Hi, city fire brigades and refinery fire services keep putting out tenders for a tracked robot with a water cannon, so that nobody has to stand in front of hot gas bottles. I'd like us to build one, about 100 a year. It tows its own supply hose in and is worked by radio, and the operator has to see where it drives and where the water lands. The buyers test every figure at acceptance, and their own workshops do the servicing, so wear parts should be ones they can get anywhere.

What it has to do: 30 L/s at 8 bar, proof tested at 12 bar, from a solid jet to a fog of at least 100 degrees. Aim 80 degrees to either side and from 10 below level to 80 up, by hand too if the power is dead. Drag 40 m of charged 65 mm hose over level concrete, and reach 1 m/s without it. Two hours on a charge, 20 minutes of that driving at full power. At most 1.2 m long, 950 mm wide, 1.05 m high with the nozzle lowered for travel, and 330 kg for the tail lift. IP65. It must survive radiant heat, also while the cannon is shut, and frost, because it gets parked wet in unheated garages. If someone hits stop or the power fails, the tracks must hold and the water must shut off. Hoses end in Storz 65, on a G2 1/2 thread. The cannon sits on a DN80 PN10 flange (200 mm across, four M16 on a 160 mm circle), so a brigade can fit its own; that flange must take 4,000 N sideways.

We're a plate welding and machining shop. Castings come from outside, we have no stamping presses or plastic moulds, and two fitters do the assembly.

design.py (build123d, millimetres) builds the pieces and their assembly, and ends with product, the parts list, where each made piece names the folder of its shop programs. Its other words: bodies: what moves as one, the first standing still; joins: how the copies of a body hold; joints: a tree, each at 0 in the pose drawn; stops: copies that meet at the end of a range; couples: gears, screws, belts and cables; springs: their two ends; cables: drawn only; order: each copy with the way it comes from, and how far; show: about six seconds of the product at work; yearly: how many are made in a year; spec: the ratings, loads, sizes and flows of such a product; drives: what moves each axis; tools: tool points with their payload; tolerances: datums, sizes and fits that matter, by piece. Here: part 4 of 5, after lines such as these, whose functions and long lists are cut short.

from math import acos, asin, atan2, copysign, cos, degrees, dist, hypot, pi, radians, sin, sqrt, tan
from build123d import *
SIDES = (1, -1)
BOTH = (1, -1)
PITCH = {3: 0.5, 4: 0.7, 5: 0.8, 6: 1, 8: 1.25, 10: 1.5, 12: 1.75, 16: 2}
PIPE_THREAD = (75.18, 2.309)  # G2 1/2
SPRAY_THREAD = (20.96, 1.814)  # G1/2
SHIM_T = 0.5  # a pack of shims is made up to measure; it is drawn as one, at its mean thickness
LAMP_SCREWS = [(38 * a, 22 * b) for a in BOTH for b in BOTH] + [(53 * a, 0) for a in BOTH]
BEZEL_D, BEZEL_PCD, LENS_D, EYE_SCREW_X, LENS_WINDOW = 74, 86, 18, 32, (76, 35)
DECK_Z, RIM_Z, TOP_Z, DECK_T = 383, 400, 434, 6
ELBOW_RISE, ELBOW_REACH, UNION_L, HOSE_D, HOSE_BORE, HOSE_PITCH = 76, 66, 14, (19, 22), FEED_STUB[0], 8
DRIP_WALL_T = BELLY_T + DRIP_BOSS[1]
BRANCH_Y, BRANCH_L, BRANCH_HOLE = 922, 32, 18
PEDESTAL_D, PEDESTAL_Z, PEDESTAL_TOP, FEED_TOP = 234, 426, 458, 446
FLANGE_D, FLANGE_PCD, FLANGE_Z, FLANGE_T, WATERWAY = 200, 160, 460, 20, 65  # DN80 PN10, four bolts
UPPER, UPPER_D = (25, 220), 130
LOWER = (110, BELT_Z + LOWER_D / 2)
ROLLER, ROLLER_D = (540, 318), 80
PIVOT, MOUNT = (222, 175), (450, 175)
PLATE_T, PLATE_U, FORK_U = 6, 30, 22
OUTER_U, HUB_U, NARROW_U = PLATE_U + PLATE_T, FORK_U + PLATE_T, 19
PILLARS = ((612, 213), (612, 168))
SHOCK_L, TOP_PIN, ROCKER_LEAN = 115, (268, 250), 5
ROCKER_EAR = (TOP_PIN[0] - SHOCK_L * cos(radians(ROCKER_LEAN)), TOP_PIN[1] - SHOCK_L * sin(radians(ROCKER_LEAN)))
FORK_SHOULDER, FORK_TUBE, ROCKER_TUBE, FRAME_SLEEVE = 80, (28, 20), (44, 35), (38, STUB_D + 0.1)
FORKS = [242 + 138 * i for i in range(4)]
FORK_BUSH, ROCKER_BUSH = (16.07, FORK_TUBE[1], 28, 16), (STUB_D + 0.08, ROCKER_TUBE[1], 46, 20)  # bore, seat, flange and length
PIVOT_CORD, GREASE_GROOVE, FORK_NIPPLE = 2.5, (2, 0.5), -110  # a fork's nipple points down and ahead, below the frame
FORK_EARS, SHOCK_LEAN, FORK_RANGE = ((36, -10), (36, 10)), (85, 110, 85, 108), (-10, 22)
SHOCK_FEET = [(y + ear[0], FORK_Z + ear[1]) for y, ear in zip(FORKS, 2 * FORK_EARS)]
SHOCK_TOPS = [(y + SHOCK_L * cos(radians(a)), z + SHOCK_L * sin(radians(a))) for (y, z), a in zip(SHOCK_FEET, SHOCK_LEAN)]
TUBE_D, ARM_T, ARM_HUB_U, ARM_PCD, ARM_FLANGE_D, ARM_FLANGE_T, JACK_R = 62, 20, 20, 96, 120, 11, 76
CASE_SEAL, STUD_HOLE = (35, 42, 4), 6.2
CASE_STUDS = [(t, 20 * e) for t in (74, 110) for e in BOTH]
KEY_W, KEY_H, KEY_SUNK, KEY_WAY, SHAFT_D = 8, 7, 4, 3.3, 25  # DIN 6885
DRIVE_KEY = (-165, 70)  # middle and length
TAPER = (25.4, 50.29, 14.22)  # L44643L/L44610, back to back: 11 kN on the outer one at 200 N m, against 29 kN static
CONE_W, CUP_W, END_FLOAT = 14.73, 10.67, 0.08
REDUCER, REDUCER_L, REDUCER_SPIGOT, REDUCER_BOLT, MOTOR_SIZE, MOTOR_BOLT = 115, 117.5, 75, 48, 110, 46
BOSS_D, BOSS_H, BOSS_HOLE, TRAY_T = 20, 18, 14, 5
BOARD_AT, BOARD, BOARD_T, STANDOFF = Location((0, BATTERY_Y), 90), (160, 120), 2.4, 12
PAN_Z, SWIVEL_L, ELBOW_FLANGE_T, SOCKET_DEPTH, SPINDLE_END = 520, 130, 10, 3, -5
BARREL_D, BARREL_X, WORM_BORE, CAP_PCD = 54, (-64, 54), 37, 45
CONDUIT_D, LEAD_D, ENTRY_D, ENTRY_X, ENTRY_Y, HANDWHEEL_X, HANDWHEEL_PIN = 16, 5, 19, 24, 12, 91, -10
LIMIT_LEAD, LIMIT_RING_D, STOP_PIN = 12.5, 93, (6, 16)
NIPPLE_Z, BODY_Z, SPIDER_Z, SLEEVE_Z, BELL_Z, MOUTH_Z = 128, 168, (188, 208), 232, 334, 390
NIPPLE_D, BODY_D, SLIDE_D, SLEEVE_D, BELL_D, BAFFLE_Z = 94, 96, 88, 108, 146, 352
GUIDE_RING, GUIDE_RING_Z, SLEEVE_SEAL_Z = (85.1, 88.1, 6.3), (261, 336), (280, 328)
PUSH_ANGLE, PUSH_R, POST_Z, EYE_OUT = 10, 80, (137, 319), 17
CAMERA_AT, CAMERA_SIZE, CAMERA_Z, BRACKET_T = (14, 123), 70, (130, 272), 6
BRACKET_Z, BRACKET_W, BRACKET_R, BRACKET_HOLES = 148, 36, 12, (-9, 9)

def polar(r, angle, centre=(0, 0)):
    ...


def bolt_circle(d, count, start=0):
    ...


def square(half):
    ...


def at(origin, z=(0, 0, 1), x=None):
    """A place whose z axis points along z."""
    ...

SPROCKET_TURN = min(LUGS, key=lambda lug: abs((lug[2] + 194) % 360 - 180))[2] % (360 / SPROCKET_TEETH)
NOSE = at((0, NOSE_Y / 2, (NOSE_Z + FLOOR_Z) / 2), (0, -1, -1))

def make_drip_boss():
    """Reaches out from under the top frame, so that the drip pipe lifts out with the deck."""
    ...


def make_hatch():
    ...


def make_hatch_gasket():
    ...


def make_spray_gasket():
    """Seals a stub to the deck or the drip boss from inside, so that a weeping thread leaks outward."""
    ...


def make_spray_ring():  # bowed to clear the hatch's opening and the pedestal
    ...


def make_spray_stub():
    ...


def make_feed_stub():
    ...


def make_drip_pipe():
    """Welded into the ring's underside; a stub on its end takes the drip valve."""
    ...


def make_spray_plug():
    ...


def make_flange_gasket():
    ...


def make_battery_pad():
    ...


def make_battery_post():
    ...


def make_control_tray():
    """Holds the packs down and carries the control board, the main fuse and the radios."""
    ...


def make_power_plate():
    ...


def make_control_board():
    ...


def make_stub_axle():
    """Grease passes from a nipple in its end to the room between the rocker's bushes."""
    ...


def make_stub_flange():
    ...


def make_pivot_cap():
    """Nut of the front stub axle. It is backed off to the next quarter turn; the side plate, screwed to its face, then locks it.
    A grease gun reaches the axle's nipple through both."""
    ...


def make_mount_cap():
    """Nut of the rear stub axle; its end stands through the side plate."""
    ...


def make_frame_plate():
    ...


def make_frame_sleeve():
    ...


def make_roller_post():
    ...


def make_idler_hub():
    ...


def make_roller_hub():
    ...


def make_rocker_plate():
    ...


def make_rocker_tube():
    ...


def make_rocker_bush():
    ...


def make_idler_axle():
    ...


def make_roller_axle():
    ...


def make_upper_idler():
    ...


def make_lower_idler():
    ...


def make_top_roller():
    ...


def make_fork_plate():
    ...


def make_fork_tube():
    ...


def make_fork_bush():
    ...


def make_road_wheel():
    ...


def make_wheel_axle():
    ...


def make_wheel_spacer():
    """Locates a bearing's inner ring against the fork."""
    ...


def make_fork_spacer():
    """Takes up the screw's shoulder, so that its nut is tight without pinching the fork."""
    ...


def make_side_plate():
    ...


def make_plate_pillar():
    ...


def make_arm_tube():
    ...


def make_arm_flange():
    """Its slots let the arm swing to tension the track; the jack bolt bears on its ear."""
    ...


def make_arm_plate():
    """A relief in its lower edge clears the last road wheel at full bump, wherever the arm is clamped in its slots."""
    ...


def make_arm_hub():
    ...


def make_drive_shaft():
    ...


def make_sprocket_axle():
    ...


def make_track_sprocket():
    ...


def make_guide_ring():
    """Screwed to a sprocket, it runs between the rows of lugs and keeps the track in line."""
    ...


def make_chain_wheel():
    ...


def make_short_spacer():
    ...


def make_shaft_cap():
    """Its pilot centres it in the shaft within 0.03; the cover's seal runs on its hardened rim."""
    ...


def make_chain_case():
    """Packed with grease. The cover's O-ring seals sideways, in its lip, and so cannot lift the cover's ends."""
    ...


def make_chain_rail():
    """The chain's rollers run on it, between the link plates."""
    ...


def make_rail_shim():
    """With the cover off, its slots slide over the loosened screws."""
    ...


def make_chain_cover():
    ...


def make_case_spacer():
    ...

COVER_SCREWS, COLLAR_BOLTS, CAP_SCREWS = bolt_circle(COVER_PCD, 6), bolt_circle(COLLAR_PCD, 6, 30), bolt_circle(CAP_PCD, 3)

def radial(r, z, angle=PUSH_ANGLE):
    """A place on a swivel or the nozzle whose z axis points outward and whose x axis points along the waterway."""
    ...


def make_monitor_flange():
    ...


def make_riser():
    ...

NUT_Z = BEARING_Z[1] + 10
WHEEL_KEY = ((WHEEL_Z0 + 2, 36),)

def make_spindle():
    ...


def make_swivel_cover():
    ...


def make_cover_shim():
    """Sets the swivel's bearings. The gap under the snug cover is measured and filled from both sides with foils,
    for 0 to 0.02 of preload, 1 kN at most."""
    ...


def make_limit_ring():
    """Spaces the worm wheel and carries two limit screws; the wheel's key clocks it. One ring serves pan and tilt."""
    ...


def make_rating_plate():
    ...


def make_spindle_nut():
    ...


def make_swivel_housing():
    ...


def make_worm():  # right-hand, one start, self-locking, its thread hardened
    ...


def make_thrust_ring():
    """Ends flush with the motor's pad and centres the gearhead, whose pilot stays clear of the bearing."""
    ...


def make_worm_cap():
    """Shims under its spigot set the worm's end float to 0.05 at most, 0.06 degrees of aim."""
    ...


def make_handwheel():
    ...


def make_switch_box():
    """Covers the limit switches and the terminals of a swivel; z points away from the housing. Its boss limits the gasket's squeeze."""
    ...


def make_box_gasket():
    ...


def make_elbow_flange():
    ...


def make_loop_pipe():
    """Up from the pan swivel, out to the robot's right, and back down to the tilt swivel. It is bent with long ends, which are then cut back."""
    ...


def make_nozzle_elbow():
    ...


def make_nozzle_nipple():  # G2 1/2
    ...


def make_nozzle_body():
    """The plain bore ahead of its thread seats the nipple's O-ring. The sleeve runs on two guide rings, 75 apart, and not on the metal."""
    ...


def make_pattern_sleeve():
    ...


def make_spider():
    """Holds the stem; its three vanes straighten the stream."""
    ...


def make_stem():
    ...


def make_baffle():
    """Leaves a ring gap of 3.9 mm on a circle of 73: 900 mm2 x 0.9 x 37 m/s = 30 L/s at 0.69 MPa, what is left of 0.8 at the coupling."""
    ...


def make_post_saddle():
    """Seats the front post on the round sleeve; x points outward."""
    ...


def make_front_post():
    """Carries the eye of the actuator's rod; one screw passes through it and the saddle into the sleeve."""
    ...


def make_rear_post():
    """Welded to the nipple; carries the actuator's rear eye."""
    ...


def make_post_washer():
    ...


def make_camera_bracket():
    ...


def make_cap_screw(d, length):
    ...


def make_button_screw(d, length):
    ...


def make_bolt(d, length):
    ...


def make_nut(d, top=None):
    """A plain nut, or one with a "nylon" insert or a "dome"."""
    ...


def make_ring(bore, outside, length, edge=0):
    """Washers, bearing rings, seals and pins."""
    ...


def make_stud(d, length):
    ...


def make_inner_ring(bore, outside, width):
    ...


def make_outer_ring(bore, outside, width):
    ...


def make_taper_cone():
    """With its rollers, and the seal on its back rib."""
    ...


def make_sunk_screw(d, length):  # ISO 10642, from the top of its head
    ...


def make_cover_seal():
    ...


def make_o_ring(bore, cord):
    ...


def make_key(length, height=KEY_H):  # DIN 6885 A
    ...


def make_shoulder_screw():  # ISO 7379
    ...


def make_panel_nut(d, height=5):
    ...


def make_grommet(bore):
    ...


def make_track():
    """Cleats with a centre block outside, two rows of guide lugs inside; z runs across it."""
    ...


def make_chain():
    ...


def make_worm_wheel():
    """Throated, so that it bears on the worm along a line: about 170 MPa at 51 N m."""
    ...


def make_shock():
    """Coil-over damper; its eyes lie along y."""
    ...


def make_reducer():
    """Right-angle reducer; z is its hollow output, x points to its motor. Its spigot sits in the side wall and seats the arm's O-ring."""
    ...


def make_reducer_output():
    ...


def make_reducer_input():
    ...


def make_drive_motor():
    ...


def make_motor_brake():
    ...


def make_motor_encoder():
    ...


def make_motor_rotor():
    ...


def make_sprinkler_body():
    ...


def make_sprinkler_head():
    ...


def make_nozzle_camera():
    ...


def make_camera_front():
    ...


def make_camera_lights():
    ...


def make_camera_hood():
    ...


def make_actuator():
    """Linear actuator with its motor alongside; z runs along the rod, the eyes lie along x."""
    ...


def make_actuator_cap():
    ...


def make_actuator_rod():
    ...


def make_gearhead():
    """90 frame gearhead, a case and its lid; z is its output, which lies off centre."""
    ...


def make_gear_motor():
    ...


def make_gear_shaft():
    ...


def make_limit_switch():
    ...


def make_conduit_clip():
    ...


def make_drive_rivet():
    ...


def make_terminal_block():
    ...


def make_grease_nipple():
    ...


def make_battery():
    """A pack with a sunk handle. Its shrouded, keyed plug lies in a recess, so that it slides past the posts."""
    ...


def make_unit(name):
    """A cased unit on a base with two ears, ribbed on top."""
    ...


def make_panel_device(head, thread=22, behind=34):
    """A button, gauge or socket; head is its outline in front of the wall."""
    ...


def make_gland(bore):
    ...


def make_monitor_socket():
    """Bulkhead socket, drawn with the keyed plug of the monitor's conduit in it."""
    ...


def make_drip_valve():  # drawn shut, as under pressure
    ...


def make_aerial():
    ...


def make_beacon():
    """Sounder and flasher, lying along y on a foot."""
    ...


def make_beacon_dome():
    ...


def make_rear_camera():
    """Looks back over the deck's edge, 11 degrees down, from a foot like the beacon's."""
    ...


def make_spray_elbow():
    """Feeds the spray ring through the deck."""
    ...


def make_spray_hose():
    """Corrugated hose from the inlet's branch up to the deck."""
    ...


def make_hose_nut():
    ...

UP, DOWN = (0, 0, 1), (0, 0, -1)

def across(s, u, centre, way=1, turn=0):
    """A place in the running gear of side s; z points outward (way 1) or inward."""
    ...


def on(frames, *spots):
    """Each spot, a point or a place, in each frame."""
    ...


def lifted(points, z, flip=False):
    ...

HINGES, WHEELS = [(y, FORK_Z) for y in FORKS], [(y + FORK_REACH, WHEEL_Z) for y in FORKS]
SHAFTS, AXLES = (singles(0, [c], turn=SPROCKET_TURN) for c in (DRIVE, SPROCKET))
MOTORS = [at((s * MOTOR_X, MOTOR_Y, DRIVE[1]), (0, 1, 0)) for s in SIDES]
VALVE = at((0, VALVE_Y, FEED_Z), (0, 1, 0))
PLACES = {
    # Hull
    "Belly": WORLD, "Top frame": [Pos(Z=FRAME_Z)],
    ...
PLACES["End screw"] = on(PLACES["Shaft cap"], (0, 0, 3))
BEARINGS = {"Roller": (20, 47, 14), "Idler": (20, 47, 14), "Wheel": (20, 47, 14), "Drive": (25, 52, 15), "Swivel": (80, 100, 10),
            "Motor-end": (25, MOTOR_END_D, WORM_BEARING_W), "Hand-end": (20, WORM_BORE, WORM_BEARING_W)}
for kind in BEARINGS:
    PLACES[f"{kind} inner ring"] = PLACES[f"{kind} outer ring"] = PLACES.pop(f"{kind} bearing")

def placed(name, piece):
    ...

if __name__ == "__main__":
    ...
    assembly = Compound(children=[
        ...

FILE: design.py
        *placed("Deck screw", make_button_screw(5, 25)),  # Deck screw
        *placed("Hatch gasket", make_hatch_gasket()),  # Hatch gasket
        *placed("Hatch", make_hatch()),  # Hatch
        *placed("Hatch screw", make_button_screw(4, 12)),  # Hatch screw
        *placed("Spray ring", make_spray_ring()),  # Spray ring
        *placed("Spray stub", make_spray_stub()),  # Spray stub
        *placed("Feed stub", make_feed_stub()),  # Feed stub
        *placed("Drip pipe", make_drip_pipe()),  # Drip pipe
        *placed("Drip boss", make_drip_boss()),  # Drip boss
        *placed("Drip valve", make_drip_valve()),  # Drip valve
        *placed("Spray gasket", make_spray_gasket()),  # Spray gasket
        *placed("Spray plug", make_spray_plug()),  # Spray plug
        *placed("Spray elbow", make_spray_elbow()),  # Spray elbow
        *placed("Spray hose", make_spray_hose()),  # Spray hose
        *placed("Hose nut", make_hose_nut()),  # Hose nut
        *placed("Sprinkler", make_sprinkler_body()),  # Sprinkler
        *placed("Sprinkler head", make_sprinkler_head()),  # Sprinkler head
        *placed("Beacon", make_beacon()),  # Beacon
        *placed("Beacon dome", make_beacon_dome()),  # Beacon dome
        *placed("Rear camera", make_rear_camera()),  # Rear camera
        *placed("Monitor socket", make_monitor_socket()),  # Monitor socket
        *placed("Gland", make_gland(LEAD_D)),  # Gland
        *placed("Gland nut", make_panel_nut(20)),  # Gland nut
        *placed("Stop button", make_panel_device([(30, 10), (20, 18), (40, 26), (40, 28, 31)])),  # Stop button
        *placed("Power switch", make_panel_device([(30, 8), (22, 20)])),  # Power switch
        *placed("Branch fuse", make_panel_device([(28, 4), (22, 14)])),  # Branch fuse
        *placed("Charge gauge", make_panel_device([(36, 6)])),  # Charge gauge
        *placed("Charge socket", make_panel_device([(34, 5), (28, 22)])),  # Charge socket
        *placed("Device nut", make_panel_nut(22)),  # Device nut
        *placed("Aerial", make_aerial()),  # Aerial
        *placed("Battery pad", make_battery_pad()),  # Battery pad
        *placed("Battery", make_battery()),  # Battery
        *placed("Battery post", make_battery_post()),  # Battery post
        *placed("Control tray", make_control_tray()),  # Control tray
        *placed("Tray screw", make_cap_screw(8, 16)),  # Tray screw
        *placed("Power plate", make_power_plate()),  # Power plate
        *placed("Plate screw", make_cap_screw(8, 14)),  # Plate screw
        *placed("Motor driver", make_unit("Motor driver")),  # Motor driver
        *placed("DC converter", make_unit("DC converter")),  # DC converter
        *placed("Contactor", make_unit("Contactor")),  # Contactor
        *placed("Precharge unit", make_unit("Precharge unit")),  # Precharge unit
        *placed("Main fuse", make_unit("Main fuse")),  # Main fuse
        *placed("Radio receiver", make_unit("Radio receiver")),  # Radio receiver
        *placed("Video transmitter", make_unit("Video transmitter")),  # Video transmitter
        *placed("Power screw", make_cap_screw(4, 8)),  # Power screw
        *placed("Radio screw", make_cap_screw(4, 8)),  # Radio screw
        *placed("Standoff", make_ring(3, 4.2, STANDOFF)),  # Standoff
        *placed("Control board", make_control_board()),  # Control board
        *placed("Board screw", make_button_screw(3, 6)),  # Board screw
        *placed("Stub axle", make_stub_axle()),  # Stub axle
        *placed("Stub flange", make_stub_flange()),  # Stub flange
        *placed("Stub bolt", make_bolt(10, 20)),  # Stub bolt
        *placed("Pivot cap", make_pivot_cap()),  # Pivot cap
        *placed("Mount cap", make_mount_cap()),  # Mount cap
        *placed("Frame plate", make_frame_plate()),  # Frame plate
        *placed("Frame sleeve", make_frame_sleeve()),  # Frame sleeve
        *placed("Roller post", make_roller_post()),  # Roller post
        *placed("Roller hub", make_roller_hub()),  # Roller hub
        *placed("Roller axle", make_roller_axle()),  # Roller axle
        *placed("Top roller", make_top_roller()),  # Top roller
        *placed("Rocker plate", make_rocker_plate()),  # Rocker plate
        *placed("Rocker tube", make_rocker_tube()),  # Rocker tube
        *placed("Rocker bush", make_rocker_bush()),  # Rocker bush
        *placed("Rocker seal", make_o_ring(ROCKER_BUSH[2], PIVOT_CORD)),  # Rocker seal
        *placed("Rocker nipple", make_grease_nipple()),  # Rocker nipple
        *placed("Idler hub", make_idler_hub()),  # Idler hub
        *placed("Idler axle", make_idler_axle()),  # Idler axle
        *placed("Upper idler", make_upper_idler()),  # Upper idler
        *placed("Lower idler", make_lower_idler()),  # Lower idler
        *placed("Axle washer", make_ring(13, 30, 6, 0.5)),  # Axle washer
        *placed("Axle nut", make_nut(12, "nylon")),  # Axle nut
        *placed("Fork plate", make_fork_plate()),  # Fork plate
        *placed("Fork tube", make_fork_tube()),  # Fork tube
        *placed("Fork bush", make_fork_bush()),  # Fork bush
        *placed("Fork seal", make_o_ring(FORK_BUSH[2], PIVOT_CORD)),  # Fork seal
        *placed("Fork nipple", make_grease_nipple()),  # Fork nipple
        *placed("Fork screw", make_shoulder_screw()),  # Fork screw
        *placed("Fork spacer", make_fork_spacer()),  # Fork spacer
        *placed("Fork washer", make_ring(13, 24, 2.5)),  # Fork washer
        *placed("Fork nut", make_nut(12, "nylon")),  # Fork nut
        *placed("Road wheel", make_road_wheel()),  # Road wheel
        *placed("Wheel axle", make_wheel_axle()),  # Wheel axle
        *placed("Wheel spacer", make_wheel_spacer()),  # Wheel spacer
        *placed("Wheel screw", make_cap_screw(10, 20)),  # Wheel screw
        *placed("Damper", make_shock()),  # Damper
        *placed("Damper pin", make_ring(0, 10, 55, 1)),  # Damper pin
        *placed("Damper bolt", make_bolt(10, 90)),  # Damper bolt
        *placed("Damper nut", make_nut(10, "nylon")),  # Damper nut
        *placed("Side plate", make_side_plate()),  # Side plate
        *placed("Plate pillar", make_plate_pillar()),  # Plate pillar
        *placed("Pillar bolt", make_bolt(8, 50)),  # Pillar bolt
        *placed("Pillar nut", make_nut(8, "dome")),  # Pillar nut
        *placed("Cap screw", make_button_screw(4, 10)),  # Cap screw
        *placed("Track", make_track()),  # Track
        *placed("Arm tube", make_arm_tube()),  # Arm tube
        *placed("Arm flange", make_arm_flange()),  # Arm flange
        *placed("Arm hub", make_arm_hub()),  # Arm hub
        *placed("Arm plate", make_arm_plate()),  # Arm plate
        *placed("Arm seal", make_o_ring(57, 3)),  # Arm seal
        *placed("Shaft seal", make_ring(SHAFT_D, 52, 7, 0.5)),  # Shaft seal
        *placed("Arm washer", make_ring(10.5, 20, 2)),  # Arm washer
        *placed("Arm bolt", make_bolt(10, 35)),  # Arm bolt
        *placed("Jack bolt", make_bolt(8, 60)),  # Jack bolt
        *placed("Jack nut", make_nut(8)),  # Jack nut
        *placed("Drive shaft", make_drive_shaft()),  # Drive shaft
        *placed("Sprocket axle", make_sprocket_axle()),  # Sprocket axle
        *placed("Sprocket shim", make_ring(25.5, 32, SHIM_T)),  # Sprocket shim
        *placed("Track sprocket", make_track_sprocket()),  # Track sprocket
        *placed("Guide ring", make_guide_ring()),  # Guide ring
        *placed("Guide screw", make_button_screw(6, 20)),  # Guide screw
        *placed("Short spacer", make_short_spacer()),  # Short spacer
        *placed("Chain wheel", make_chain_wheel()),  # Chain wheel
        *placed("Reducer key", make_key(DRIVE_KEY[1])),  # Reducer key
        *placed("Shaft cap", make_shaft_cap()),  # Shaft cap
        *placed("Chain", make_chain()),  # Chain
        *placed("Chain case", make_chain_case()),  # Chain case
        *placed("Case seal", make_ring(*CASE_SEAL, 0.3)),  # Case seal
        *placed("Chain rail", make_chain_rail()),  # Chain rail
        *placed("Rail shim", make_rail_shim()),  # Rail shim
        *placed("Rail screw", make_sunk_screw(5, 16)),  # Rail screw
        *placed("Cover seal", make_cover_seal()),  # Cover seal
        *placed("Chain cover", make_chain_cover()),  # Chain cover
        *placed("Case spacer", make_case_spacer()),  # Case spacer
        *placed("Case stud", make_stud(6, 90)),  # Case stud
        *placed("Case nut", make_nut(6, "dome")),  # Case nut
        *placed("Reducer", make_reducer()),  # Reducer
        *placed("Reducer screw", make_cap_screw(8, 16)),  # Reducer screw
        *placed("Reducer output", make_reducer_output()),  # Reducer output
        *placed("Reducer input", make_reducer_input()),  # Reducer input
        *placed("Drive motor", make_drive_motor()),  # Drive motor
        *placed("Motor rotor", make_motor_rotor()),  # Motor rotor
        *placed("Motor brake", make_motor_brake()),  # Motor brake
        *placed("Motor encoder", make_motor_encoder()),  # Motor encoder
        *placed("Motor screw", make_cap_screw(8, 25)),  # Motor screw
        *placed("Flange gasket", make_flange_gasket()),  # Flange gasket
        *placed("Monitor flange", make_monitor_flange()),  # Monitor flange
        *placed("Riser", make_riser()),  # Riser
        *placed("Flange stud", make_stud(16, 60)),  # Flange stud
        *placed("Flange nut", make_nut(16)),  # Flange nut
        *placed("Spindle", make_spindle()),  # Spindle
        *placed("Swivel cover", make_swivel_cover()),  # Swivel cover
        *placed("Cover shim", make_cover_shim()),  # Cover shim
        *placed("Limit ring", make_limit_ring()),  # Limit ring
        *placed("Worm wheel", make_worm_wheel()),  # Worm wheel
        *placed("Spindle nut", make_spindle_nut()),  # Spindle nut
        *placed("Swivel housing", make_swivel_housing()),  # Swivel housing
        *placed("Wheel key", make_key(WHEEL_KEY[0][1], 5)),  # Wheel key
        *placed("Swivel seal", make_o_ring(70, 3)),  # Swivel seal
        *placed("Limit screw", make_bolt(6, 6)),  # Limit screw
        *placed("Stop pin", make_ring(0, *STOP_PIN, 0.3)),  # Stop pin
        *placed("Conduit clip", make_conduit_clip()),  # Conduit clip
        *placed("Rating plate", make_rating_plate()),  # Rating plate
        *placed("Plate rivet", make_drive_rivet()),  # Plate rivet
        *placed("Limit switch", make_limit_switch()),  # Limit switch
        *placed("Switch nut", make_panel_nut(8, 4)),  # Switch nut
        *placed("Cover screw", make_cap_screw(5, 20)),  # Cover screw
        *placed("Grease nipple", make_grease_nipple()),  # Grease nipple
        *placed("Conduit grommet", make_grommet(CONDUIT_D)),  # Conduit grommet
        *placed("Lead grommet", make_grommet(LEAD_D)),  # Lead grommet
        *placed("Switch box", make_switch_box()),  # Switch box
        *placed("Box gasket", make_box_gasket()),  # Box gasket
        *placed("Box screw", make_button_screw(4, 45)),  # Box screw
        *placed("Terminal block", make_terminal_block()),  # Terminal block
        *placed("Terminal screw", make_button_screw(4, 20)),  # Terminal screw
        *placed("Worm", make_worm()),  # Worm
        *placed("Worm cap", make_worm_cap()),  # Worm cap
        *placed("Worm shim", make_ring(30, WORM_BORE - 0.2, SHIM_T)),  # Worm shim
        *placed("Thrust ring", make_thrust_ring()),  # Thrust ring
        *placed("Worm screw", make_cap_screw(4, 12)),  # Worm screw
        *placed("Handwheel", make_handwheel()),  # Handwheel
        *placed("Handwheel pin", make_ring(0, 3, 20, 0.3)),  # Handwheel pin
        *placed("Gearhead", make_gearhead()),  # Gearhead
        *placed("Gear motor", make_gear_motor()),  # Gear motor
        *placed("Gear shaft", make_gear_shaft()),  # Gear shaft
        *placed("Gear screw", make_cap_screw(6, 70)),  # Gear screw
        *placed("Elbow flange", make_elbow_flange()),  # Elbow flange
        *placed("Collar stud", make_stud(6, 25)),  # Collar stud
        *placed("Collar nut", make_nut(6)),  # Collar nut
        *placed("Loop pipe", make_loop_pipe()),  # Loop pipe
        *placed("Nozzle elbow", make_nozzle_elbow()),  # Nozzle elbow
        *placed("Nozzle nipple", make_nozzle_nipple()),  # Nozzle nipple
        *placed("Nozzle body", make_nozzle_body()),  # Nozzle body
        *placed("Pattern sleeve", make_pattern_sleeve()),  # Pattern sleeve
        *placed("Spider", make_spider()),  # Spider
        *placed("Stem", make_stem()),  # Stem
        *placed("Baffle", make_baffle()),  # Baffle
        *placed("Sleeve seal", make_o_ring(83, 3)),  # Sleeve seal
        *placed("Sleeve guide", make_ring(*GUIDE_RING)),  # Sleeve guide
        *placed("Nipple seal", make_o_ring(70, 3)),  # Nipple seal
        *placed("Baffle nut", make_nut(10)),  # Baffle nut
        *placed("Stem nut", make_nut(10, "dome")),  # Stem nut
        *placed("Rear post", make_rear_post()),  # Rear post
        *placed("Post saddle", make_post_saddle()),  # Post saddle
        *placed("Front post", make_front_post()),  # Front post
        *placed("Post washer", make_post_washer()),  # Post washer
        *placed("Post screw", make_button_screw(6, 12)),  # Post screw
        *placed("Sleeve screw", make_button_screw(6, 45)),  # Sleeve screw
        *placed("Actuator", make_actuator()),  # Actuator
        *placed("Actuator rod", make_actuator_rod()),  # Actuator rod
        *placed("Actuator cap", make_actuator_cap()),  # Actuator cap
        *placed("Camera bracket", make_camera_bracket()),  # Camera bracket
        *placed("Bracket screw", make_cap_screw(5, 12)),  # Bracket screw
        *placed("Nozzle camera", make_nozzle_camera()),  # Nozzle camera
        *placed("Camera front", make_camera_front()),  # Camera front
        *placed("Camera lights", make_camera_lights()),  # Camera lights
        *placed("Camera hood", make_camera_hood()),  # Camera hood
        *placed("End screw", make_cap_screw(8, 25)),  # End screw
        *placed("Roller inner ring", make_inner_ring(*BEARINGS["Roller"])),  # Roller inner ring
        *placed("Roller outer ring", make_outer_ring(*BEARINGS["Roller"])),  # Roller outer ring
        *placed("Idler inner ring", make_inner_ring(*BEARINGS["Idler"])),  # Idler inner ring
        *placed("Idler outer ring", make_outer_ring(*BEARINGS["Idler"])),  # Idler outer ring
        *placed("Wheel inner ring", make_inner_ring(*BEARINGS["Wheel"])),  # Wheel inner ring
        *placed("Wheel outer ring", make_outer_ring(*BEARINGS["Wheel"])),  # Wheel outer ring
        *placed("Drive inner ring", make_inner_ring(*BEARINGS["Drive"])),  # Drive inner ring
        *placed("Drive outer ring", make_outer_ring(*BEARINGS["Drive"])),  # Drive outer ring
        *placed("Sprocket inner ring", make_taper_cone()),  # Sprocket inner ring
        *placed("Sprocket outer ring", make_outer_ring(*TAPER[:2], CUP_W)),  # Sprocket outer ring
        *placed("Swivel inner ring", make_inner_ring(*BEARINGS["Swivel"])),  # Swivel inner ring
        *placed("Swivel outer ring", make_outer_ring(*BEARINGS["Swivel"])),  # Swivel outer ring
        *placed("Motor-end inner ring", make_inner_ring(*BEARINGS["Motor-end"])),  # Motor-end inner ring
        *placed("Motor-end outer ring", make_outer_ring(*BEARINGS["Motor-end"])),  # Motor-end outer ring
        *placed("Hand-end inner ring", make_inner_ring(*BEARINGS["Hand-end"])),  # Hand-end inner ring
        *placed("Hand-end outer ring", make_outer_ring(*BEARINGS["Hand-end"])),  # Hand-end outer ring
    ])

# ---------------------------------------------------------------- product


def every(*names):
    return [f"{name}-{i + 1}" for name in names for i in range(len(PLACES[name]))]


def share(k, count, *names):
    """The k-th of count equal shares of each piece's copies."""
    return [c for name in names for c in every(name)[k * len(PLACES[name]) // count:(k + 1) * len(PLACES[name]) // count]]


def rings(kind, i):
    return [f"{kind} inner ring-{i + 1}", f"{kind} outer ring-{i + 1}"]


def point(place, *xyz):
    return list((place * Pos(*xyz)).position) if xyz else list(place.position)


def way(place, sign=1):
    return [sign * (a - b) for a, b in zip(point(place, 0, 0, 1), point(place))]


def male(d, start, end, pitch=None):
    return {"male": True, "d": d, "pitch": pitch or PITCH[d], "from": (0, 0, start), "to": (0, 0, end)}


def female(d, start, end, pitch=None):
    return {**male(d, start, end, pitch), "male": False}


def tapped(d, depth, places):
    return [{**female(d, 0, 0), "from": point(p), "to": point(p, 0, 0, -depth)} for p in places]


def made(material, finish, *names):
    return {name: {"folder": name.lower().replace(" ", "_"), "material": material, "finish": finish} for name in names}


def bought(what, finish, *names, **more):
    return {name: {"bought": what, "finish": finish, **more} for name in names}


def standard(finish, table):
    return {name: {"bought": what, "finish": finish} for name, what in table.items()}


RED, BLACK, BRIGHT, PLATED = "#c8141f paint", "black paint", "stainless steel", "zinc steel"
S235, S355, INOX, ALU = "mild steel S235", "structural steel S355", "stainless steel 304", "aluminium 6061-T6"
HOSE = "corrugated hose DN13, smooth bore, 16 bar, with G1/2 union nuts and washers"
GEARBOX = "right-angle planetary reducer 20:1, frame 115, hollow shaft 25"
PIECES = {
    **made(S235, RED, "Belly", "Mount pad", "Jack block", "Tow eye", "Floor boss", "Battery stop", "Pedestal tube", "Side plate", "Drip boss"),
    **made(S355, RED, "Side wall", "Top frame", "Rocker plate", "Rocker tube", "Idler hub"),
    **made(S235, BLACK, "Nose plate"),
    **made(S355, BLACK, "Stub flange", "Frame plate", "Frame sleeve", "Roller post", "Roller hub", "Fork plate", "Fork tube",
           "Arm tube", "Arm flange", "Arm plate", "Arm hub"),
    **made(S355, PLATED, "Stub axle", "Pivot cap", "Plate pillar", "Case spacer", "Short spacer", "Wheel spacer", "Fork spacer"),
    **made(S355, "blackened steel", "Mount cap"),
    **made("steel C45", PLATED, "Idler axle", "Roller axle", "Wheel axle"),
    **made("steel C45", "blackened steel", "Track sprocket", "Chain wheel"),
    **made("alloy steel 42CrMo4", "blackened steel", "Drive shaft", "Sprocket axle", "Chain rail"),
    **made(INOX, RED, "Pedestal"),
    **made(INOX, BRIGHT, "Feed elbow", "Feed flange", "Inlet flange", "Inlet pipe", "Branch socket", "Spray ring", "Spray stub", "Spray plug",
           "Monitor flange", "Riser", "Spindle", "Swivel cover", "Limit ring", "Spindle nut", "Swivel housing", "Rating plate", "Worm cap",
           "Handwheel", "Elbow flange", "Loop pipe", "Nozzle elbow", "Nozzle nipple", "Stem", "Front post", "Rear post", "Post washer",
           "Camera bracket", "Feed stub", "Drip pipe", "Cover shim", "Rail shim", "Thrust ring"),
    **made("stainless steel 420", BRIGHT, "Worm", "Shaft cap"), **made("phosphor bronze", "bronze", "Rocker bush", "Fork bush"),
    **made("aluminium A356", RED, "Deck"),
    **made(ALU, RED, "Front panel", "Hatch", "Chain case", "Chain cover"),
    **made(ALU, "#26292d paint", "Upper idler", "Lower idler", "Top roller", "Road wheel", "Guide ring"),
    **made(ALU, "dark grey paint", "Lamp frame"), **made(ALU, "white paint", "Camera bezel"),
    **made(ALU, "aluminium", "Nozzle body", "Pattern sleeve", "Post saddle", "Spider", "Baffle", "Battery post", "Control tray", "Power plate"),
    **made("silicone", "#b0121b rubber", "Deck gasket", "Panel gasket", "Hatch gasket"),
    **made("silicone", "black rubber", "Lamp gasket", "Lens gasket", "Bezel gasket", "Eye gasket", "Spray gasket", "Box gasket"),
    **made("rubber EPDM", "black rubber", "Flange gasket"), **made("foam", "black rubber", "Battery pad"),
    **made("PA12", "black plastic", "Switch box"), **made("FR4", "green", "Control board"),
    **standard(BRIGHT, {
        "Valve bolt": "ISO4017 M16x80", "Guide screw": "ISO7380 M6x20", "Nose screw": "ISO7380 M4x8", "Panel screw": "ISO7380 M6x20", "Panel nut": "CLINCH M6",
        "Lamp screw": "ISO7380 M3x10", "Frame screw": "ISO4762 M4x10", "Bezel screw": "ISO4762 M3x10", "Eye screw": "ISO7380 M3x16",
        "Tray screw": "ISO4762 M8x16", "Plate screw": "ISO4762 M8x14", "Power screw": "ISO4762 M4x8", "Radio screw": "ISO4762 M4x8",
        "Standoff": "STANDOFF M3x12", "Board screw": "ISO7380 M3x6", "Pillar nut": "DIN1587 M8", "Cap screw": "ISO7380 M4x10",
        "Case stud": "ROD M6x90", "Case nut": "DIN1587 M6", "Cover screw": "ISO4762 M5x20", "Box screw": "ISO7380 M4x45",
        "Worm screw": "ISO4762 M4x12", "Handwheel pin": "ISO2338 3x20", "Gear screw": "ISO4762 M6x70", "Collar stud": "ROD M6x25", "Collar nut": "ISO4032 M6",
        "Baffle nut": "ISO4032 M10", "Stem nut": "DIN1587 M10", "Post screw": "ISO7380 M6x12", "Bracket screw": "ISO4762 M5x12",
        "Terminal screw": "ISO7380 M4x20", "Axle nut": "ISO7040 M12", "Sleeve screw": "ISO7380 M6x45", "Pillar bolt": "ISO4017 M8x50",
        "Switch nut": "ISO4035 M8x1"}),
    **standard(PLATED, {
        "Stub bolt": "ISO4017 M10x20", "Fork washer": "ISO7089 M12", "Fork nut": "ISO7040 M12", "Wheel screw": "ISO4762 M10x20",
        "Damper pin": "ISO2338 10x55", "Damper bolt": "ISO4017 M10x90", "Damper nut": "ISO7040 M10", "Arm washer": "ISO7089 M10",
        "Arm bolt": "ISO4017 M10x35", "Jack bolt": "ISO4017 M8x60", "Jack nut": "ISO4032 M8", "Motor screw": "ISO4762 M8x25",
        "End screw": "ISO4762 M8x25", "Reducer screw": "ISO4762 M8x16", "Limit screw": "ISO4017 M6x6"}),
    **standard(RED, {"Deck screw": "ISO7380 M5x25", "Hatch screw": "ISO7380 M4x12", "Side screw": "ISO7380 M5x8", "Rail screw": "ISO10642 M5x16"}),
    **standard("blackened steel", {"Flange stud": "ROD M16x60", "Flange nut": "ISO4032 M16"}),
    **{name: {"bought": f"ORING {size}", "finish": "black rubber", "material": "rubber EPDM"} for name, size in {
        "Pedestal seal": "229x3", "Arm seal": "57x3", "Swivel seal": "70x3", "Sleeve seal": "83x3", "Nipple seal": "70x3"}.items()},
    **bought("ORING 28x2.5", "black rubber", "Fork seal", material="rubber NBR"),
    **bought("ORING 46x2.5", "black rubber", "Rocker seal", material="rubber NBR"),
    **bought("endless O-ring cord 2.5, 730 long", "black rubber", "Cover seal", material="rubber NBR"),
    **bought("pack of shim rings 25.5 x 32, in steps of 0.05", "steel", "Sprocket shim", material="spring steel"),
    **bought("pack of shim rings 30 x 36.8, in steps of 0.05", BRIGHT, "Worm shim", material="stainless spring steel 301"),
    **{f"{kind} {ring} ring": {"bought": what, "finish": "steel"} for ring in ("inner", "outer") for kind, what in {
        "Roller": "BEARING 6204", "Idler": "BEARING 6204", "Wheel": "BEARING 6204", "Drive": "BEARING 6205",
        "Sprocket": "sealed tapered roller bearing L44643L/L44610, 25.4 x 50.29 x 14.22",
        # Face to face. The worm thrusts with 1 kN at 51 N m and 2 kN at stall, which count as 1 kN radial, against 5 and 4 kN static
        "Motor-end": "stainless angular contact ball bearing 7905 AC-2RS, 25 x 42 x 9",
        "Hand-end": "stainless angular contact ball bearing 7904 AC-2RS, 20 x 37 x 9",
        # Face to face. The water parts a swivel with 3.5 kN at 8 bar and 5.3 kN on test, against 17 kN static
        "Swivel": "stainless angular contact ball bearing 71816 AC-2RS, 80 x 100 x 10"}.items()},
    **{name: {"bought": f"parallel key DIN 6885 A {size}", "finish": "steel", "material": "steel C45"} for name, size in {
        "Reducer key": "8x7x70", "Wheel key": "8x5x36"}.items()},
    **bought("throated worm wheel, module 2, 50 teeth, right-hand, CuSn12, bore 80 with keyway", "bronze", "Worm wheel", material="phosphor bronze"),
    **bought("dowel pin ISO 8734 6 x 16, hardened stainless", BRIGHT, "Stop pin", material="stainless steel 420"),
    **bought("knurled hammer drive rivet 2 x 4, for a 1.9 hole", BRIGHT, "Plate rivet", material=INOX),
    **bought("clip for 16 mm conduit on an M5 stud", BRIGHT, "Conduit clip", material=INOX, threads=[male(5, 0, -4)]),
    **bought("guide tape 6.3 x 1.5, PTFE with bronze, scarf cut", "brown plastic", "Sleeve guide", material="PTFE", flexible=True),
    **bought("lip seal 35 x 42 x 4", "black rubber", "Case seal", material="rubber NBR"),
    **bought("heavy washer DIN 7349, 13 x 30 x 6", BRIGHT, "Axle washer", material=INOX),
    **bought("terminal block, 16 ways, 24 V 10 A", "grey plastic", "Terminal block", grams=12),
    **bought("shoulder screw ISO 7379 16 x 80, M12, A2, ground", BRIGHT, "Fork screw", material=INOX, threads=[male(12, -FORK_SHOULDER, -FORK_SHOULDER - 18)]),
    **bought("grommet for a 19 mm hole and 16 mm conduit", "black rubber", "Conduit grommet", material="rubber EPDM"),
    **bought("grommet for a 19 mm hole and 5 mm cable", "black rubber", "Lead grommet", material="rubber EPDM"),
    **bought("shaft seal 25 x 52 x 7, double lip", "black rubber", "Shaft seal", material="rubber NBR"),
    **bought("rubber track 150 x 60 x 39, flame retardant, with steel cords", "#38393c rubber", "Track", material="rubber", grams=7500),
    **bought("roller chain 10B-1, 42 links", "blackened steel", "Chain", material="steel", grams=630),
    **bought("coil-over damper, 101 to 122 mm between its eyes, 60 N/mm, with bump rubber", BLACK, "Damper", material="steel", grams=330),
    **bought(GEARBOX, "grey paint", "Reducer", grams=5300,
             threads=tapped(10, 22, lifted(bolt_circle(ARM_PCD, 4, 45), 0)) + tapped(8, 14, lifted(square(REDUCER_BOLT), 0))
             + tapped(8, 18, on([at((REDUCER_L, 0, -REDUCER / 2), (1, 0, 0))], *square(MOTOR_BOLT)))),
    **bought(GEARBOX, "steel", "Reducer output", grams=1150), **bought(GEARBOX, "steel", "Reducer input", grams=460),
    **{name: {"bought": "brushless motor 48 V 1.5 kW 3000 rpm, frame 110, with 8 N m spring brake and encoder", "finish": finish, "grams": grams}
       for name, finish, grams in (("Drive motor", BLACK, 3700), ("Motor rotor", "steel", 2400), ("Motor brake", "grey paint", 1200),
                                   ("Motor encoder", "black plastic", 150))},
    **{name: {"bought": "gear motor 24 V 60 W, frame 90, 15:1 gearhead, with friction brake and Hall encoder, IP65", "finish": finish, "grams": grams}
       for name, finish, grams in (("Gear motor", BLACK, 1900), ("Gearhead", "aluminium", 900), ("Gear shaft", "steel", 100))},
    **{name: {"bought": "linear actuator 24 V 500 N, 25 mm stroke, with end switches, IP67", "finish": finish, "grams": grams}
       for name, finish, grams in (("Actuator", BLACK, 700), ("Actuator rod", "blackened steel", 90), ("Actuator cap", "aluminium", 15))},
    **{name: {"bought": "wafer butterfly valve DN65 PN16, EPDM seat, with 24 V 30 W fail-safe actuator and hand override, IP67",
              "finish": finish, "grams": grams, "material": INOX}
       for name, finish, grams in (("Valve", "#2c4f9e paint", 4000), ("Valve disc", BRIGHT, 300))},
    **{name: {"bought": "bullet camera 24 V 5 W with sun hood and illuminator, IP67", "finish": finish, "grams": grams}
       for name, finish, grams in (("Nozzle camera", "aluminium", 380), ("Camera front", "black plastic", 70), ("Camera lights", "chrome", 10),
                                   ("Camera hood", "#c9ced6 paint", 60))},
    **bought("Storz 65 hose coupling, 2 1/2 inch BSP female, with gasket", "aluminium", "Hose coupling", material="aluminium", grams=520,
             threads=[female(PIPE_THREAD[0], -20, 0, PIPE_THREAD[1])]),
    **bought("water spray head G1/2", "brass", "Sprinkler", material="brass", grams=80, threads=[male(SPRAY_THREAD[0], 0, -DECK_T - 12, SPRAY_THREAD[1])]),
    **bought("water spray head G1/2", "chrome", "Sprinkler head", material="brass", grams=70),
    **bought("twin LED lamp 24 V 20 W, IP67", "dark grey paint", "Lamp", grams=300, threads=tapped(3, 8, lifted(LAMP_SCREWS, 0))),
    **bought("twin LED lamp 24 V 20 W, IP67", "white plastic", "Lamp lens", grams=15),
    **bought("board camera 24 V 3 W in a case, IP67", "black plastic", "Front camera", grams=110,
             threads=tapped(3, 7, [Pos(X=e * EYE_SCREW_X) for e in BOTH])),
    **bought("sounder and flasher 24 V 5 W, stainless, with sealing washer", BRIGHT, "Beacon", grams=520, threads=[male(20, 0, -14, 1.5)]),
    **bought("sounder and flasher 24 V 5 W, stainless, with sealing washer", "#8e0d1c plastic", "Beacon dome", grams=30),
    **bought("wide-angle camera 24 V 3 W on an M20 foot, with sealing washer, IP67", "black plastic", "Rear camera", grams=250,
             threads=[male(20, 0, -14, 1.5)]),

    **bought("pipe elbow G1/2, 90 degrees, with sealing washer", "#8c927f paint", "Spray elbow", material="brass", grams=390,
             threads=[male(SPRAY_THREAD[0], 0, -DECK_T - 12, SPRAY_THREAD[1]),
                      {**male(SPRAY_THREAD[0], 0, 0, SPRAY_THREAD[1]), "from": (0, ELBOW_REACH - UNION_L, ELBOW_RISE), "to": (0, ELBOW_REACH, ELBOW_RISE)}]),
    **bought(HOSE, "black rubber", "Spray hose", material="rubber EPDM"),
    **bought(HOSE, BRIGHT, "Hose nut", material=INOX, threads=[female(SPRAY_THREAD[0], 1 - UNION_L, 0, SPRAY_THREAD[1])]),
    **bought("bulkhead socket M20 with keyed plug, 19 poles, 10 A, IP68", "black plastic", "Monitor socket", grams=60, threads=[male(20, 0, -14, 1.5)]),
    **bought("one-way drain valve M20 with sealing washer, IP67", "nickel", "Drain valve", material="brass", grams=35, threads=[male(20, 0, -12, 1.5)]),
    **bought("automatic drip valve G1/2, long shank, with sealing washer; sprung open, shuts above 0.5 bar", "nickel", "Drip valve",
             material="brass", grams=130, threads=[male(SPRAY_THREAD[0], 0, -DRIP_WALL_T - 12, SPRAY_THREAD[1])]),
    **bought("cable gland M20, IP68", "black plastic", "Gland", grams=20, threads=[male(20, 0, -14, 1.5)]),
    **bought("stub aerial on a bulkhead socket M20, IP67", "black plastic", "Aerial", grams=70, threads=[male(20, 0, -14, 1.5)]),
    **bought("lock nut M20 x 1.5", "nickel", "Gland nut", material="brass", threads=[female(20, 0, 5, 1.5)]),
    **bought("lock nut M22 x 1.5", "nickel", "Device nut", material="brass", threads=[female(22, 0, 5, 1.5)]),
    **{name: {"bought": what, "finish": finish, "grams": 60, "threads": [male(22, 0, -16, 1.5)]} for name, what, finish in (
        ("Stop button", "emergency stop button 22 mm, NC, 24 V 6 A, IP67", "red plastic"), ("Power switch", "key switch 22 mm, 60 V 20 A, IP67", "chrome"),
        ("Branch fuse", "fuse 15 A 80 V in a panel holder 22 mm, IP67", "black plastic"),
        ("Charge gauge", "charge gauge 48 V, 22 mm, IP67", "black plastic"), ("Charge socket", "charging socket 60 V 20 A, shrouded, with cap, IP67", "black plastic"))},
    **bought("inductive proximity switch M8 x 1, 24 V, 3 mm range", "nickel", "Limit switch", grams=12, threads=[male(8, -12, 16.5, 1)]),
    **bought("grease nipple DIN 71412 M6", "brass", "Grease nipple", "Fork nipple", "Rocker nipple", material="brass", threads=[male(6, 0, -5)]),
    **bought("LiFePO4 battery 48 V 20 Ah, 60 A peak, with protection board, thermistor, handle and keyed plug", "#24364f plastic", "Battery", grams=9000),
    **{name: {"bought": what, "finish": finish, "grams": grams} for name, what, finish, grams in (
        ("Motor driver", "brushless motor driver 48 V 40 A, 90 A peak, CAN, with brake output and 24 V enable input", BLACK, 650),
        ("Precharge unit", "precharge unit 60 V: relay with 24 V coil, 10 ohm 50 W resistor and 5 A fuse", "aluminium", 120),
        ("DC converter", "DC-DC converter 48 V to 24 V 600 W", "aluminium", 650),
        ("Contactor", "contactor 200 A, 24 V coil, with auxiliary contact", "black plastic", 430),
        ("Main fuse", "fuse box 80 V with isolator, cover and shrouded, keyed plugs, 125 A and 25 A", "black plastic", 220),
        ("Radio receiver", "radio receiver 24 V 2 W, serial", "aluminium", 160),
        ("Video transmitter", "video transmitter 24 V 10 W, two channels, one switched between two cameras", BLACK, 260))},
}
# Threads by which made pieces screw together, and the tapped holes of the nozzle camera
for name, threads in {
    "Stub axle": [male(24, OUTER_U + 4, OUTER_U + 16, 1.5)], "Pivot cap": [female(24, OUTER_U, OUTER_U + 18, 1.5)],
    "Mount cap": [female(24, OUTER_U, OUTER_U + 18, 1.5)],
    "Branch socket": [male(SPRAY_THREAD[0], BRANCH_L - 15, BRANCH_L, SPRAY_THREAD[1])],
    "Frame plate": tapped(8, PLATE_T, lifted(PILLARS, PLATE_T)),
    "Arm plate": tapped(6, ARM_T, lifted(CASE_STUDS, ARM_T)), "Battery post": [male(8, -10, -2.5)],
    "Floor boss": [female(8, BOSS_H - BOSS_HOLE, BOSS_H)],
    "Spindle": [male(78, NUT_Z + 1.5, NUT_Z + 8.5, 1.5)], "Spindle nut": [female(78, NUT_Z, NUT_Z + 7, 1.5)],
    "Nozzle nipple": [male(PIPE_THREAD[0], BODY_Z + 4, SPIDER_Z[0], PIPE_THREAD[1])],
    "Nozzle body": [female(PIPE_THREAD[0], BODY_Z + 4.5, SPIDER_Z[0] - 3, PIPE_THREAD[1])], "Spider": [female(12, *SPIDER_Z)],
    "Stem": [male(12, SPIDER_Z[1] - 19, SPIDER_Z[1] - 3.5)], "Pattern sleeve": tapped(6, 9.5, [radial(SLEEVE_D / 2, POST_Z[1])]),
    "Pedestal": tapped(16, 23, lifted(bolt_circle(FLANGE_PCD, 4, 45), PEDESTAL_TOP)), "Swivel housing": tapped(6, 9, lifted(COLLAR_BOLTS, SWIVEL_L)),
    "Nozzle camera": tapped(5, 9, [at((0, -CAMERA_SIZE / 2, BRACKET_Z + z), (0, -1, 0)) for z in BRACKET_HOLES]),
}.items():
    PIECES[name] = {**PIECES[name], "threads": threads}

BODIES, JOINTS, JOINS, COUPLES, SPRINGS, STOPS, DRIVES = {"hull": []}, [], [], [], [], [], []


def hinge(name, parent, place, copies, axis=(1, 0, 0), **more):
    BODIES[name] = copies
    JOINTS.append({"name": name, "type": "hinge", "on": parent, "moves": name, "at": point(place), "axis": axis, **more})


def join(how, first, *others):
    JOINS.extend([other, first, how] for other in others)


def put(copies, direction=UP, travel=40):
    return {"put": [copies] if isinstance(copies, str) else list(copies), "from": list(direction), "travel": travel}


def place_of(copy):
    name, _, number = copy.rpartition("-")
    return PLACES[name][int(number) - 1]


def fit(copies, sign=1, travel=40):
    """Steps that bring copies in along their own z axes, those of one direction together."""
    batches = {}
    for copy in copies:
        batches.setdefault(tuple(round(v, 6) for v in way(place_of(copy), sign)), []).append(copy)
    return [put(batch, direction, travel) for direction, batch in batches.items()]


def each(copies, direction, travel=40):
    return [put(copy, direction, travel) for copy in copies]


def reach(copies, moves):
    """One step a copy, along the moves that its place calls for."""
    return [{"put": [copy], "path": [list(move) for move in moves(place_of(copy))]} for copy in copies]


def outward(place, frame, distance):
    """From a frame's z axis out through a place."""
    spot = Plane(frame).to_local_coords(place.position)
    return (Vector(*point(frame, spot.X, spot.Y, 0)) - frame.position).normalized() * distance


def bench(name, direction, travel, *steps):
    """A group that is built aside, then brought in."""
    last = {"put": [f"@{name}"], "path": direction} if travel is None else put(f"@{name}", direction, travel)
    return [{"group": name, "steps": list(steps)}, last]


def first(copy):
    return {"put": [copy]}


def pressed(kind, i, direction, travel=90):
    return put(rings(kind, i), direction, travel)


LEFT, RIGHT, FORE, AFT = (1, 0, 0), (-1, 0, 0), (0, -1, 0), (0, 1, 0)

# The hull and running gear are MIG welded, with the beads between twin plates; pipework and monitor are TIG welded.
# All rolling bearings are sealed. Threads that have no lock nut, and screws through the hull's skin, are set with a compound that locks and seals;
# each reducer's face is bedded in flange sealant. Neither is listed as a join
join("weld", "Belly-1", *every("Side wall", "Top frame", "Tow eye", "Floor boss", "Battery stop", "Drip boss", "Feed elbow"))
join("press", "Belly-1", *every("Panel nut"))
join("weld", "Pedestal tube-1", "Top frame-1", "Pedestal-1")
join("weld", "Feed elbow-1", "Pedestal-1", "Feed flange-1")
join("weld", "Inlet pipe-1", "Inlet flange-1", "Branch socket-1")
join("weld", "Spray ring-1", *every("Spray stub")[:4], *every("Feed stub", "Spray plug", "Drip pipe"))
join("weld", "Drip pipe-1", "Spray stub-5")
join("weld", "Riser-1", "Monitor flange-1", "Spindle-1")
join("weld", "Loop pipe-1", *every("Elbow flange"))
join("weld", "Nozzle elbow-1", "Spindle-2", "Nozzle nipple-1")
join("weld", "Nozzle nipple-1", "Rear post-1")
join("press", "Control tray-1", *every("Standoff"))
join("glue", "Belly-1", *every("Battery pad")[:3])
join("glue", "Control tray-1", *every("Battery pad")[3:])
for pad, pack in zip(every("Battery pad"), every("Battery")):
    join("rests", pad, pack)  # clamped between its pads by the control tray, and fenced by posts and stops
join("press", "Swivel housing-1", *every("Plate rivet"))
hinge("valve", "hull", VALVE, ["Valve disc-1"], range=[0, 90])
# Held by its worm; when its supply fails, its own capacitors drive it shut
DRIVES.append({"joint": "valve", "by": ["Valve-1", "Valve disc-1"], "rated": 50, "peak": 60, "speed": 10, "brake": True})

ORDER = [
    first("Belly-1"), put(every("Panel nut"), AFT, 20), put(every("Floor boss", "Battery stop"), UP, 320), put("Drip boss-1", FORE),
    put("Side wall-1", LEFT), put("Side wall-2", RIGHT), *fit(every("Mount pad", "Jack block")),
    put(every("Tow eye"), AFT), {"put": ["Feed elbow-1"], "path": [[0, -50, 0], [0, 0, 200]]},
    *bench("top", UP, 120, first("Top frame-1"), put("Pedestal tube-1")), put("Pedestal-1"), put("Feed flange-1", AFT),
    put(["Valve-1", "Valve disc-1"], AFT), *bench("inlet", AFT, 40, first("Inlet pipe-1"), put("Inlet flange-1", FORE), put("Branch socket-1", LEFT)),
    put(every("Valve bolt"), AFT, 140), put("Hose coupling-1", AFT), put("Drain valve-1", DOWN), {"put": ["Gland nut-4"], "path": [[0, 0, 20], [80, 0, 0], [0, 0, 320]]},
    put("Nose plate-1", way(NOSE)), *fit(every("Nose screw", "Side screw")),
]

for k, (s, side) in enumerate(zip(SIDES, ("left", "right"))):
    out, inward = (s, 0, 0), (-s, 0, 0)

    def mine(*names):
        return share(k, 2, *names)

    def own(name, i=0):
        return mine(name)[i]

    # Drive: 4.8 N m x 20 x 0.9 = 86 N m at 150 rpm, 1.2 m/s on the track
    drive, sprocket, rocker = f"{side} drive", f"{side} sprocket", f"{side} rocker"
    on_shaft = [own(name) for name in ("Chain wheel", "Shaft cap", "End screw")]
    hinge(drive, "hull", SHAFTS[k], mine("Drive shaft", "Drive inner ring", "Reducer key", "Reducer output") + on_shaft)
    hinge(f"{side} rotor", "hull", MOTORS[k], mine("Motor rotor", "Reducer input"), AFT)
    hinge(sprocket, "hull", AXLES[k], [c for c in mine("Sprocket axle", "Sprocket inner ring", "Track sprocket", "Guide ring", "Guide screw", "Chain wheel",
                                                       "Shaft cap", "End screw", "Short spacer", "Sprocket shim") if c not in on_shaft])
    DRIVES.append({"joint": drive, "by": mine("Drive motor", "Motor rotor"), "rated": 86, "peak": 200, "speed": 900, "brake": True})
    COUPLES += [{"follows": f"{side} rotor", "drive": drive, "ratio": 20 * s, "between": mine("Reducer input", "Reducer output"), "unit": True},
                {"follows": sprocket, "drive": drive, "between": mine("Chain wheel")[::-1], "belt": own("Chain")}]
    join("weld", own("Side wall"), "Top frame-1", *mine("Mount pad", "Jack block"))
    join("weld", own("Arm tube"), own("Arm flange"), own("Arm plate"))
    join("weld", own("Arm plate"), own("Arm hub"))
    join("press", own("Arm tube"), *mine("Drive outer ring", "Shaft seal"))
    join("press", own("Drive shaft"), *mine("Drive inner ring"))
    join("press", own("Arm hub"), *mine("Sprocket outer ring"))
    join("press", own("Sprocket axle"), *mine("Sprocket inner ring"))
    join("press", own("Chain case"), *mine("Case seal")[:2])
    join("press", own("Chain cover"), *mine("Case seal")[2:])
    key_way = (0, *polar(1, SPROCKET_TURN))
    sprockets = [step for i, (on_to, back) in enumerate(((out, inward), (inward, out)))
                 for step in bench(f"{side} sprocket {i + 1}", on_to, 60, first(own("Track sprocket", i)), put(own("Guide ring", i), back),
                                   put(share(2 * k + i, 4, "Guide screw"), back))]
    ORDER += [
        {"put": mine("Reducer", "Reducer output", "Reducer input"), "path": [[-30 * s, 0, 0], [0, -470, 0], [0, 0, 320]]},
        put(mine("Reducer screw"), out),
        {"put": mine("Drive motor", "Motor rotor", "Motor brake", "Motor encoder"), "path": [[0, -285, 0], [-30 * s, 0, 0], [0, 0, 320]]},
        *reach(mine("Motor screw"), lambda p: [(0, -300, 0), (-60 * s, 0, 0), (0, 0, 300)]),
        *bench(f"{side} swing arm", out, 130, first(own("Arm tube")), put(own("Arm flange"), inward), put(own("Arm plate"), out, 60),
               put(own("Arm hub"), out), put(own("Drive shaft"), out, 280), pressed("Drive", k, out),
               put(own("Shaft seal"), inward, 120), put(own("Arm seal"), inward, 20), put(own("Reducer key"), key_way, 10),
               put(own("Sprocket axle"), out, 80), pressed("Sprocket", 2 * k, out), put(own("Sprocket shim"), inward),
               pressed("Sprocket", 2 * k + 1, inward),
               put(own("Short spacer"), out, 60), put(own("Short spacer", 1), inward), *sprockets, put(own("Short spacer", 2), out),
               put(own("Shaft cap", 2), inward), put(own("End screw", 2), inward)),
        *each(mine("Arm washer"), out, 10), *each(mine("Arm bolt"), out),
        *bench(f"{side} jack", AFT, 60, first(own("Jack bolt")), put(own("Jack nut"), FORE, 60)),
    ]
    for i, j in enumerate((2 * k, 2 * k + 1)):
        join("weld", own("Stub axle", i), own("Stub flange", i))
        ORDER += bench(f"stub {j + 1}", out, 40, first(own("Stub axle", i)), put(own("Stub flange", i), inward))
    ORDER.append(put(mine("Stub bolt"), out))

    # Track frame with its top roller
    plates, dampers, pins = mine("Frame plate"), mine("Damper"), mine("Damper pin")
    for plate in plates:
        join("weld", own("Frame sleeve"), plate)
    join("weld", own("Roller post"), own("Frame sleeve"), own("Roller hub"))
    join("press", own("Roller hub"), *mine("Roller outer ring"))
    join("press", own("Roller axle"), *mine("Roller inner ring"))
    frame = [first(own("Frame sleeve")), put(own("Roller post"), out, 50), put(own("Roller hub"), out), put(plates[0], out), put(plates[1], inward),
             put(own("Roller axle"), out, 120), pressed("Roller", 2 * k, out), pressed("Roller", 2 * k + 1, inward),
             *reach(mine("Pillar bolt")[::-1], lambda p: [(-51 * s, 0, 0), (0, 0, 200)])]

    # Front rocker with its two idlers. The rubber track follows rocker and forks through their ranges; it is drawn at rest only
    hinge(rocker, "hull", across(s, 0, PIVOT), mine("Rocker plate", "Rocker tube", "Rocker bush", "Rocker seal", "Idler hub", "Idler outer ring") + pins[:1],
          range=[-8, 4])
    SPRINGS.append({"copy": dampers[0], "from": ["hull", point(across(s, 0, TOP_PIN))], "to": [rocker, point(across(s, 0, ROCKER_EAR))]})
    for plate in mine("Rocker plate"):
        join("weld", plate, *mine("Rocker tube", "Idler hub"))
        join("press", plate, pins[0])
    join("press", own("Rocker tube"), *mine("Rocker bush"))
    steps_of_rocker = [first(own("Rocker plate", 1)), put(mine("Rocker tube", "Idler hub"), out), put(own("Rocker plate"), out),
                       *fit(mine("Rocker bush")), *fit(mine("Rocker seal")), put(mine("Idler axle"), out, 130)]
    for i, (name, centre, parent) in enumerate((("Upper idler", UPPER, rocker), ("Lower idler", LOWER, rocker), ("Top roller", ROLLER, "hull"))):
        j = 2 * k + i
        turning = share(j, 4, "Idler axle", "Idler inner ring") if i < 2 else mine("Roller axle", "Roller inner ring")
        hinge(f"{side} {name.lower()}", parent, across(s, 0, centre), turning + mine(name) + share(3 * k + i, 6, "Axle washer", "Axle nut"))
        COUPLES.append({"follows": f"{side} {name.lower()}", "drive": sprocket, "between": [own(name), own("Track sprocket")], "belt": own("Track")})
        if i < 2:
            join("press", own("Idler hub", i), *share(j, 4, "Idler outer ring"))
            join("press", own("Idler axle", i), *share(j, 4, "Idler inner ring"))
            steps_of_rocker += [pressed("Idler", 2 * j, out), pressed("Idler", 2 * j + 1, inward)]
    frame += bench(rocker, FORE, 150, *steps_of_rocker, put(dampers[0], UP, 60), put(pins[0], out, 60))

    # Road wheels on trailing forks
    for i in range(len(FORKS)):
        j, fork, wheel = 4 * k + i, f"{side} fork {i + 1}", f"{side} road wheel {i + 1}"
        cheeks, tube, axle, rim = share(j, 8, "Fork plate"), own("Fork tube", i), own("Wheel axle", i), own("Road wheel", i)
        hinge(fork, "hull", across(s, 0, HINGES[i]),
              share(j, 8, "Fork plate", "Fork tube", "Fork bush", "Fork seal", "Fork nipple", "Wheel axle", "Wheel inner ring", "Wheel spacer", "Wheel screw")
              + [pins[i + 1]], range=FORK_RANGE)
        hinge(wheel, fork, across(s, 0, WHEELS[i]), [rim] + share(j, 8, "Wheel outer ring"))
        COUPLES.append({"follows": wheel, "drive": sprocket, "between": [rim, own("Track sprocket", 1)], "belt": own("Track")})
        SPRINGS.append({"copy": dampers[i + 1], "from": ["hull", point(across(s, 0, SHOCK_TOPS[i]))], "to": [fork, point(across(s, 0, SHOCK_FEET[i]))]})
        for cheek in cheeks:
            join("weld", cheek, tube)
            join("press", cheek, pins[i + 1])
        join("press", tube, *share(j, 8, "Fork bush"))
        join("press", rim, *share(j, 8, "Wheel outer ring"))
        join("press", axle, *share(j, 8, "Wheel inner ring"))
        lean = (0, *polar(1, SHOCK_LEAN[i]))
        frame += bench(fork, [-v for v in lean], 180, first(tube), put(cheeks[0], out), put(cheeks[1], inward), *fit(share(j, 8, "Fork bush")),
                       *fit(share(j, 8, "Fork seal", "Fork nipple")),
                       *bench(wheel, DOWN, 80, first(rim), put(axle, out, 50), pressed("Wheel", 2 * j, out), pressed("Wheel", 2 * j + 1, inward),
                              *fit(share(j, 8, "Wheel spacer"))),
                       *fit(share(j, 8, "Wheel screw")), put(dampers[i + 1], lean), put(pins[i + 1], out, 60))
        frame.append(put(own("Fork screw", i), out, 100))
    discs = (mine("Upper idler", "Lower idler", "Top roller"), mine("Axle washer"), mine("Axle nut"))
    frame += [put(mine("Fork spacer"), inward), put(mine("Fork washer"), inward), put(mine("Fork nut"), inward), put(mine("Damper bolt"), out, 100),
              put(mine("Damper nut"), inward), *[put(copies[1::2], inward, 70) for copies in discs]]
    ORDER += [
        *bench(f"{side} track frame", out, 220, *frame), put(mine("Pivot cap", "Mount cap", "Plate pillar", "Case stud"), out, 100),
        put(mine("Case spacer", "Rocker nipple"), out, 90),
        # The endless track is worked on from the side, with the arm swung down and the outer discs off
        {"put": mine("Track"), "in_place": "wound"}, *[put(copies[::2], out, 70) for copies in discs],
        *bench(f"{side} chain case", out, 60, first(own("Chain case")), put(mine("Case seal")[:2], out), put(mine("Chain rail"), out),
               put(mine("Rail shim"), out), *fit(mine("Rail screw"), travel=20)),
        put(mine("Chain wheel"), out), {"put": mine("Chain"), "in_place": "wound"}, put(mine("Shaft cap")[:2], out), put(mine("End screw")[:2], out),
        *bench(f"{side} chain cover", out, 40, first(own("Chain cover")), put(mine("Case seal")[2:], out), put(own("Cover seal"), inward)),
        put(own("Side plate"), out), put(mine("Case nut", "Pillar nut", "Cap screw"), out),
    ]
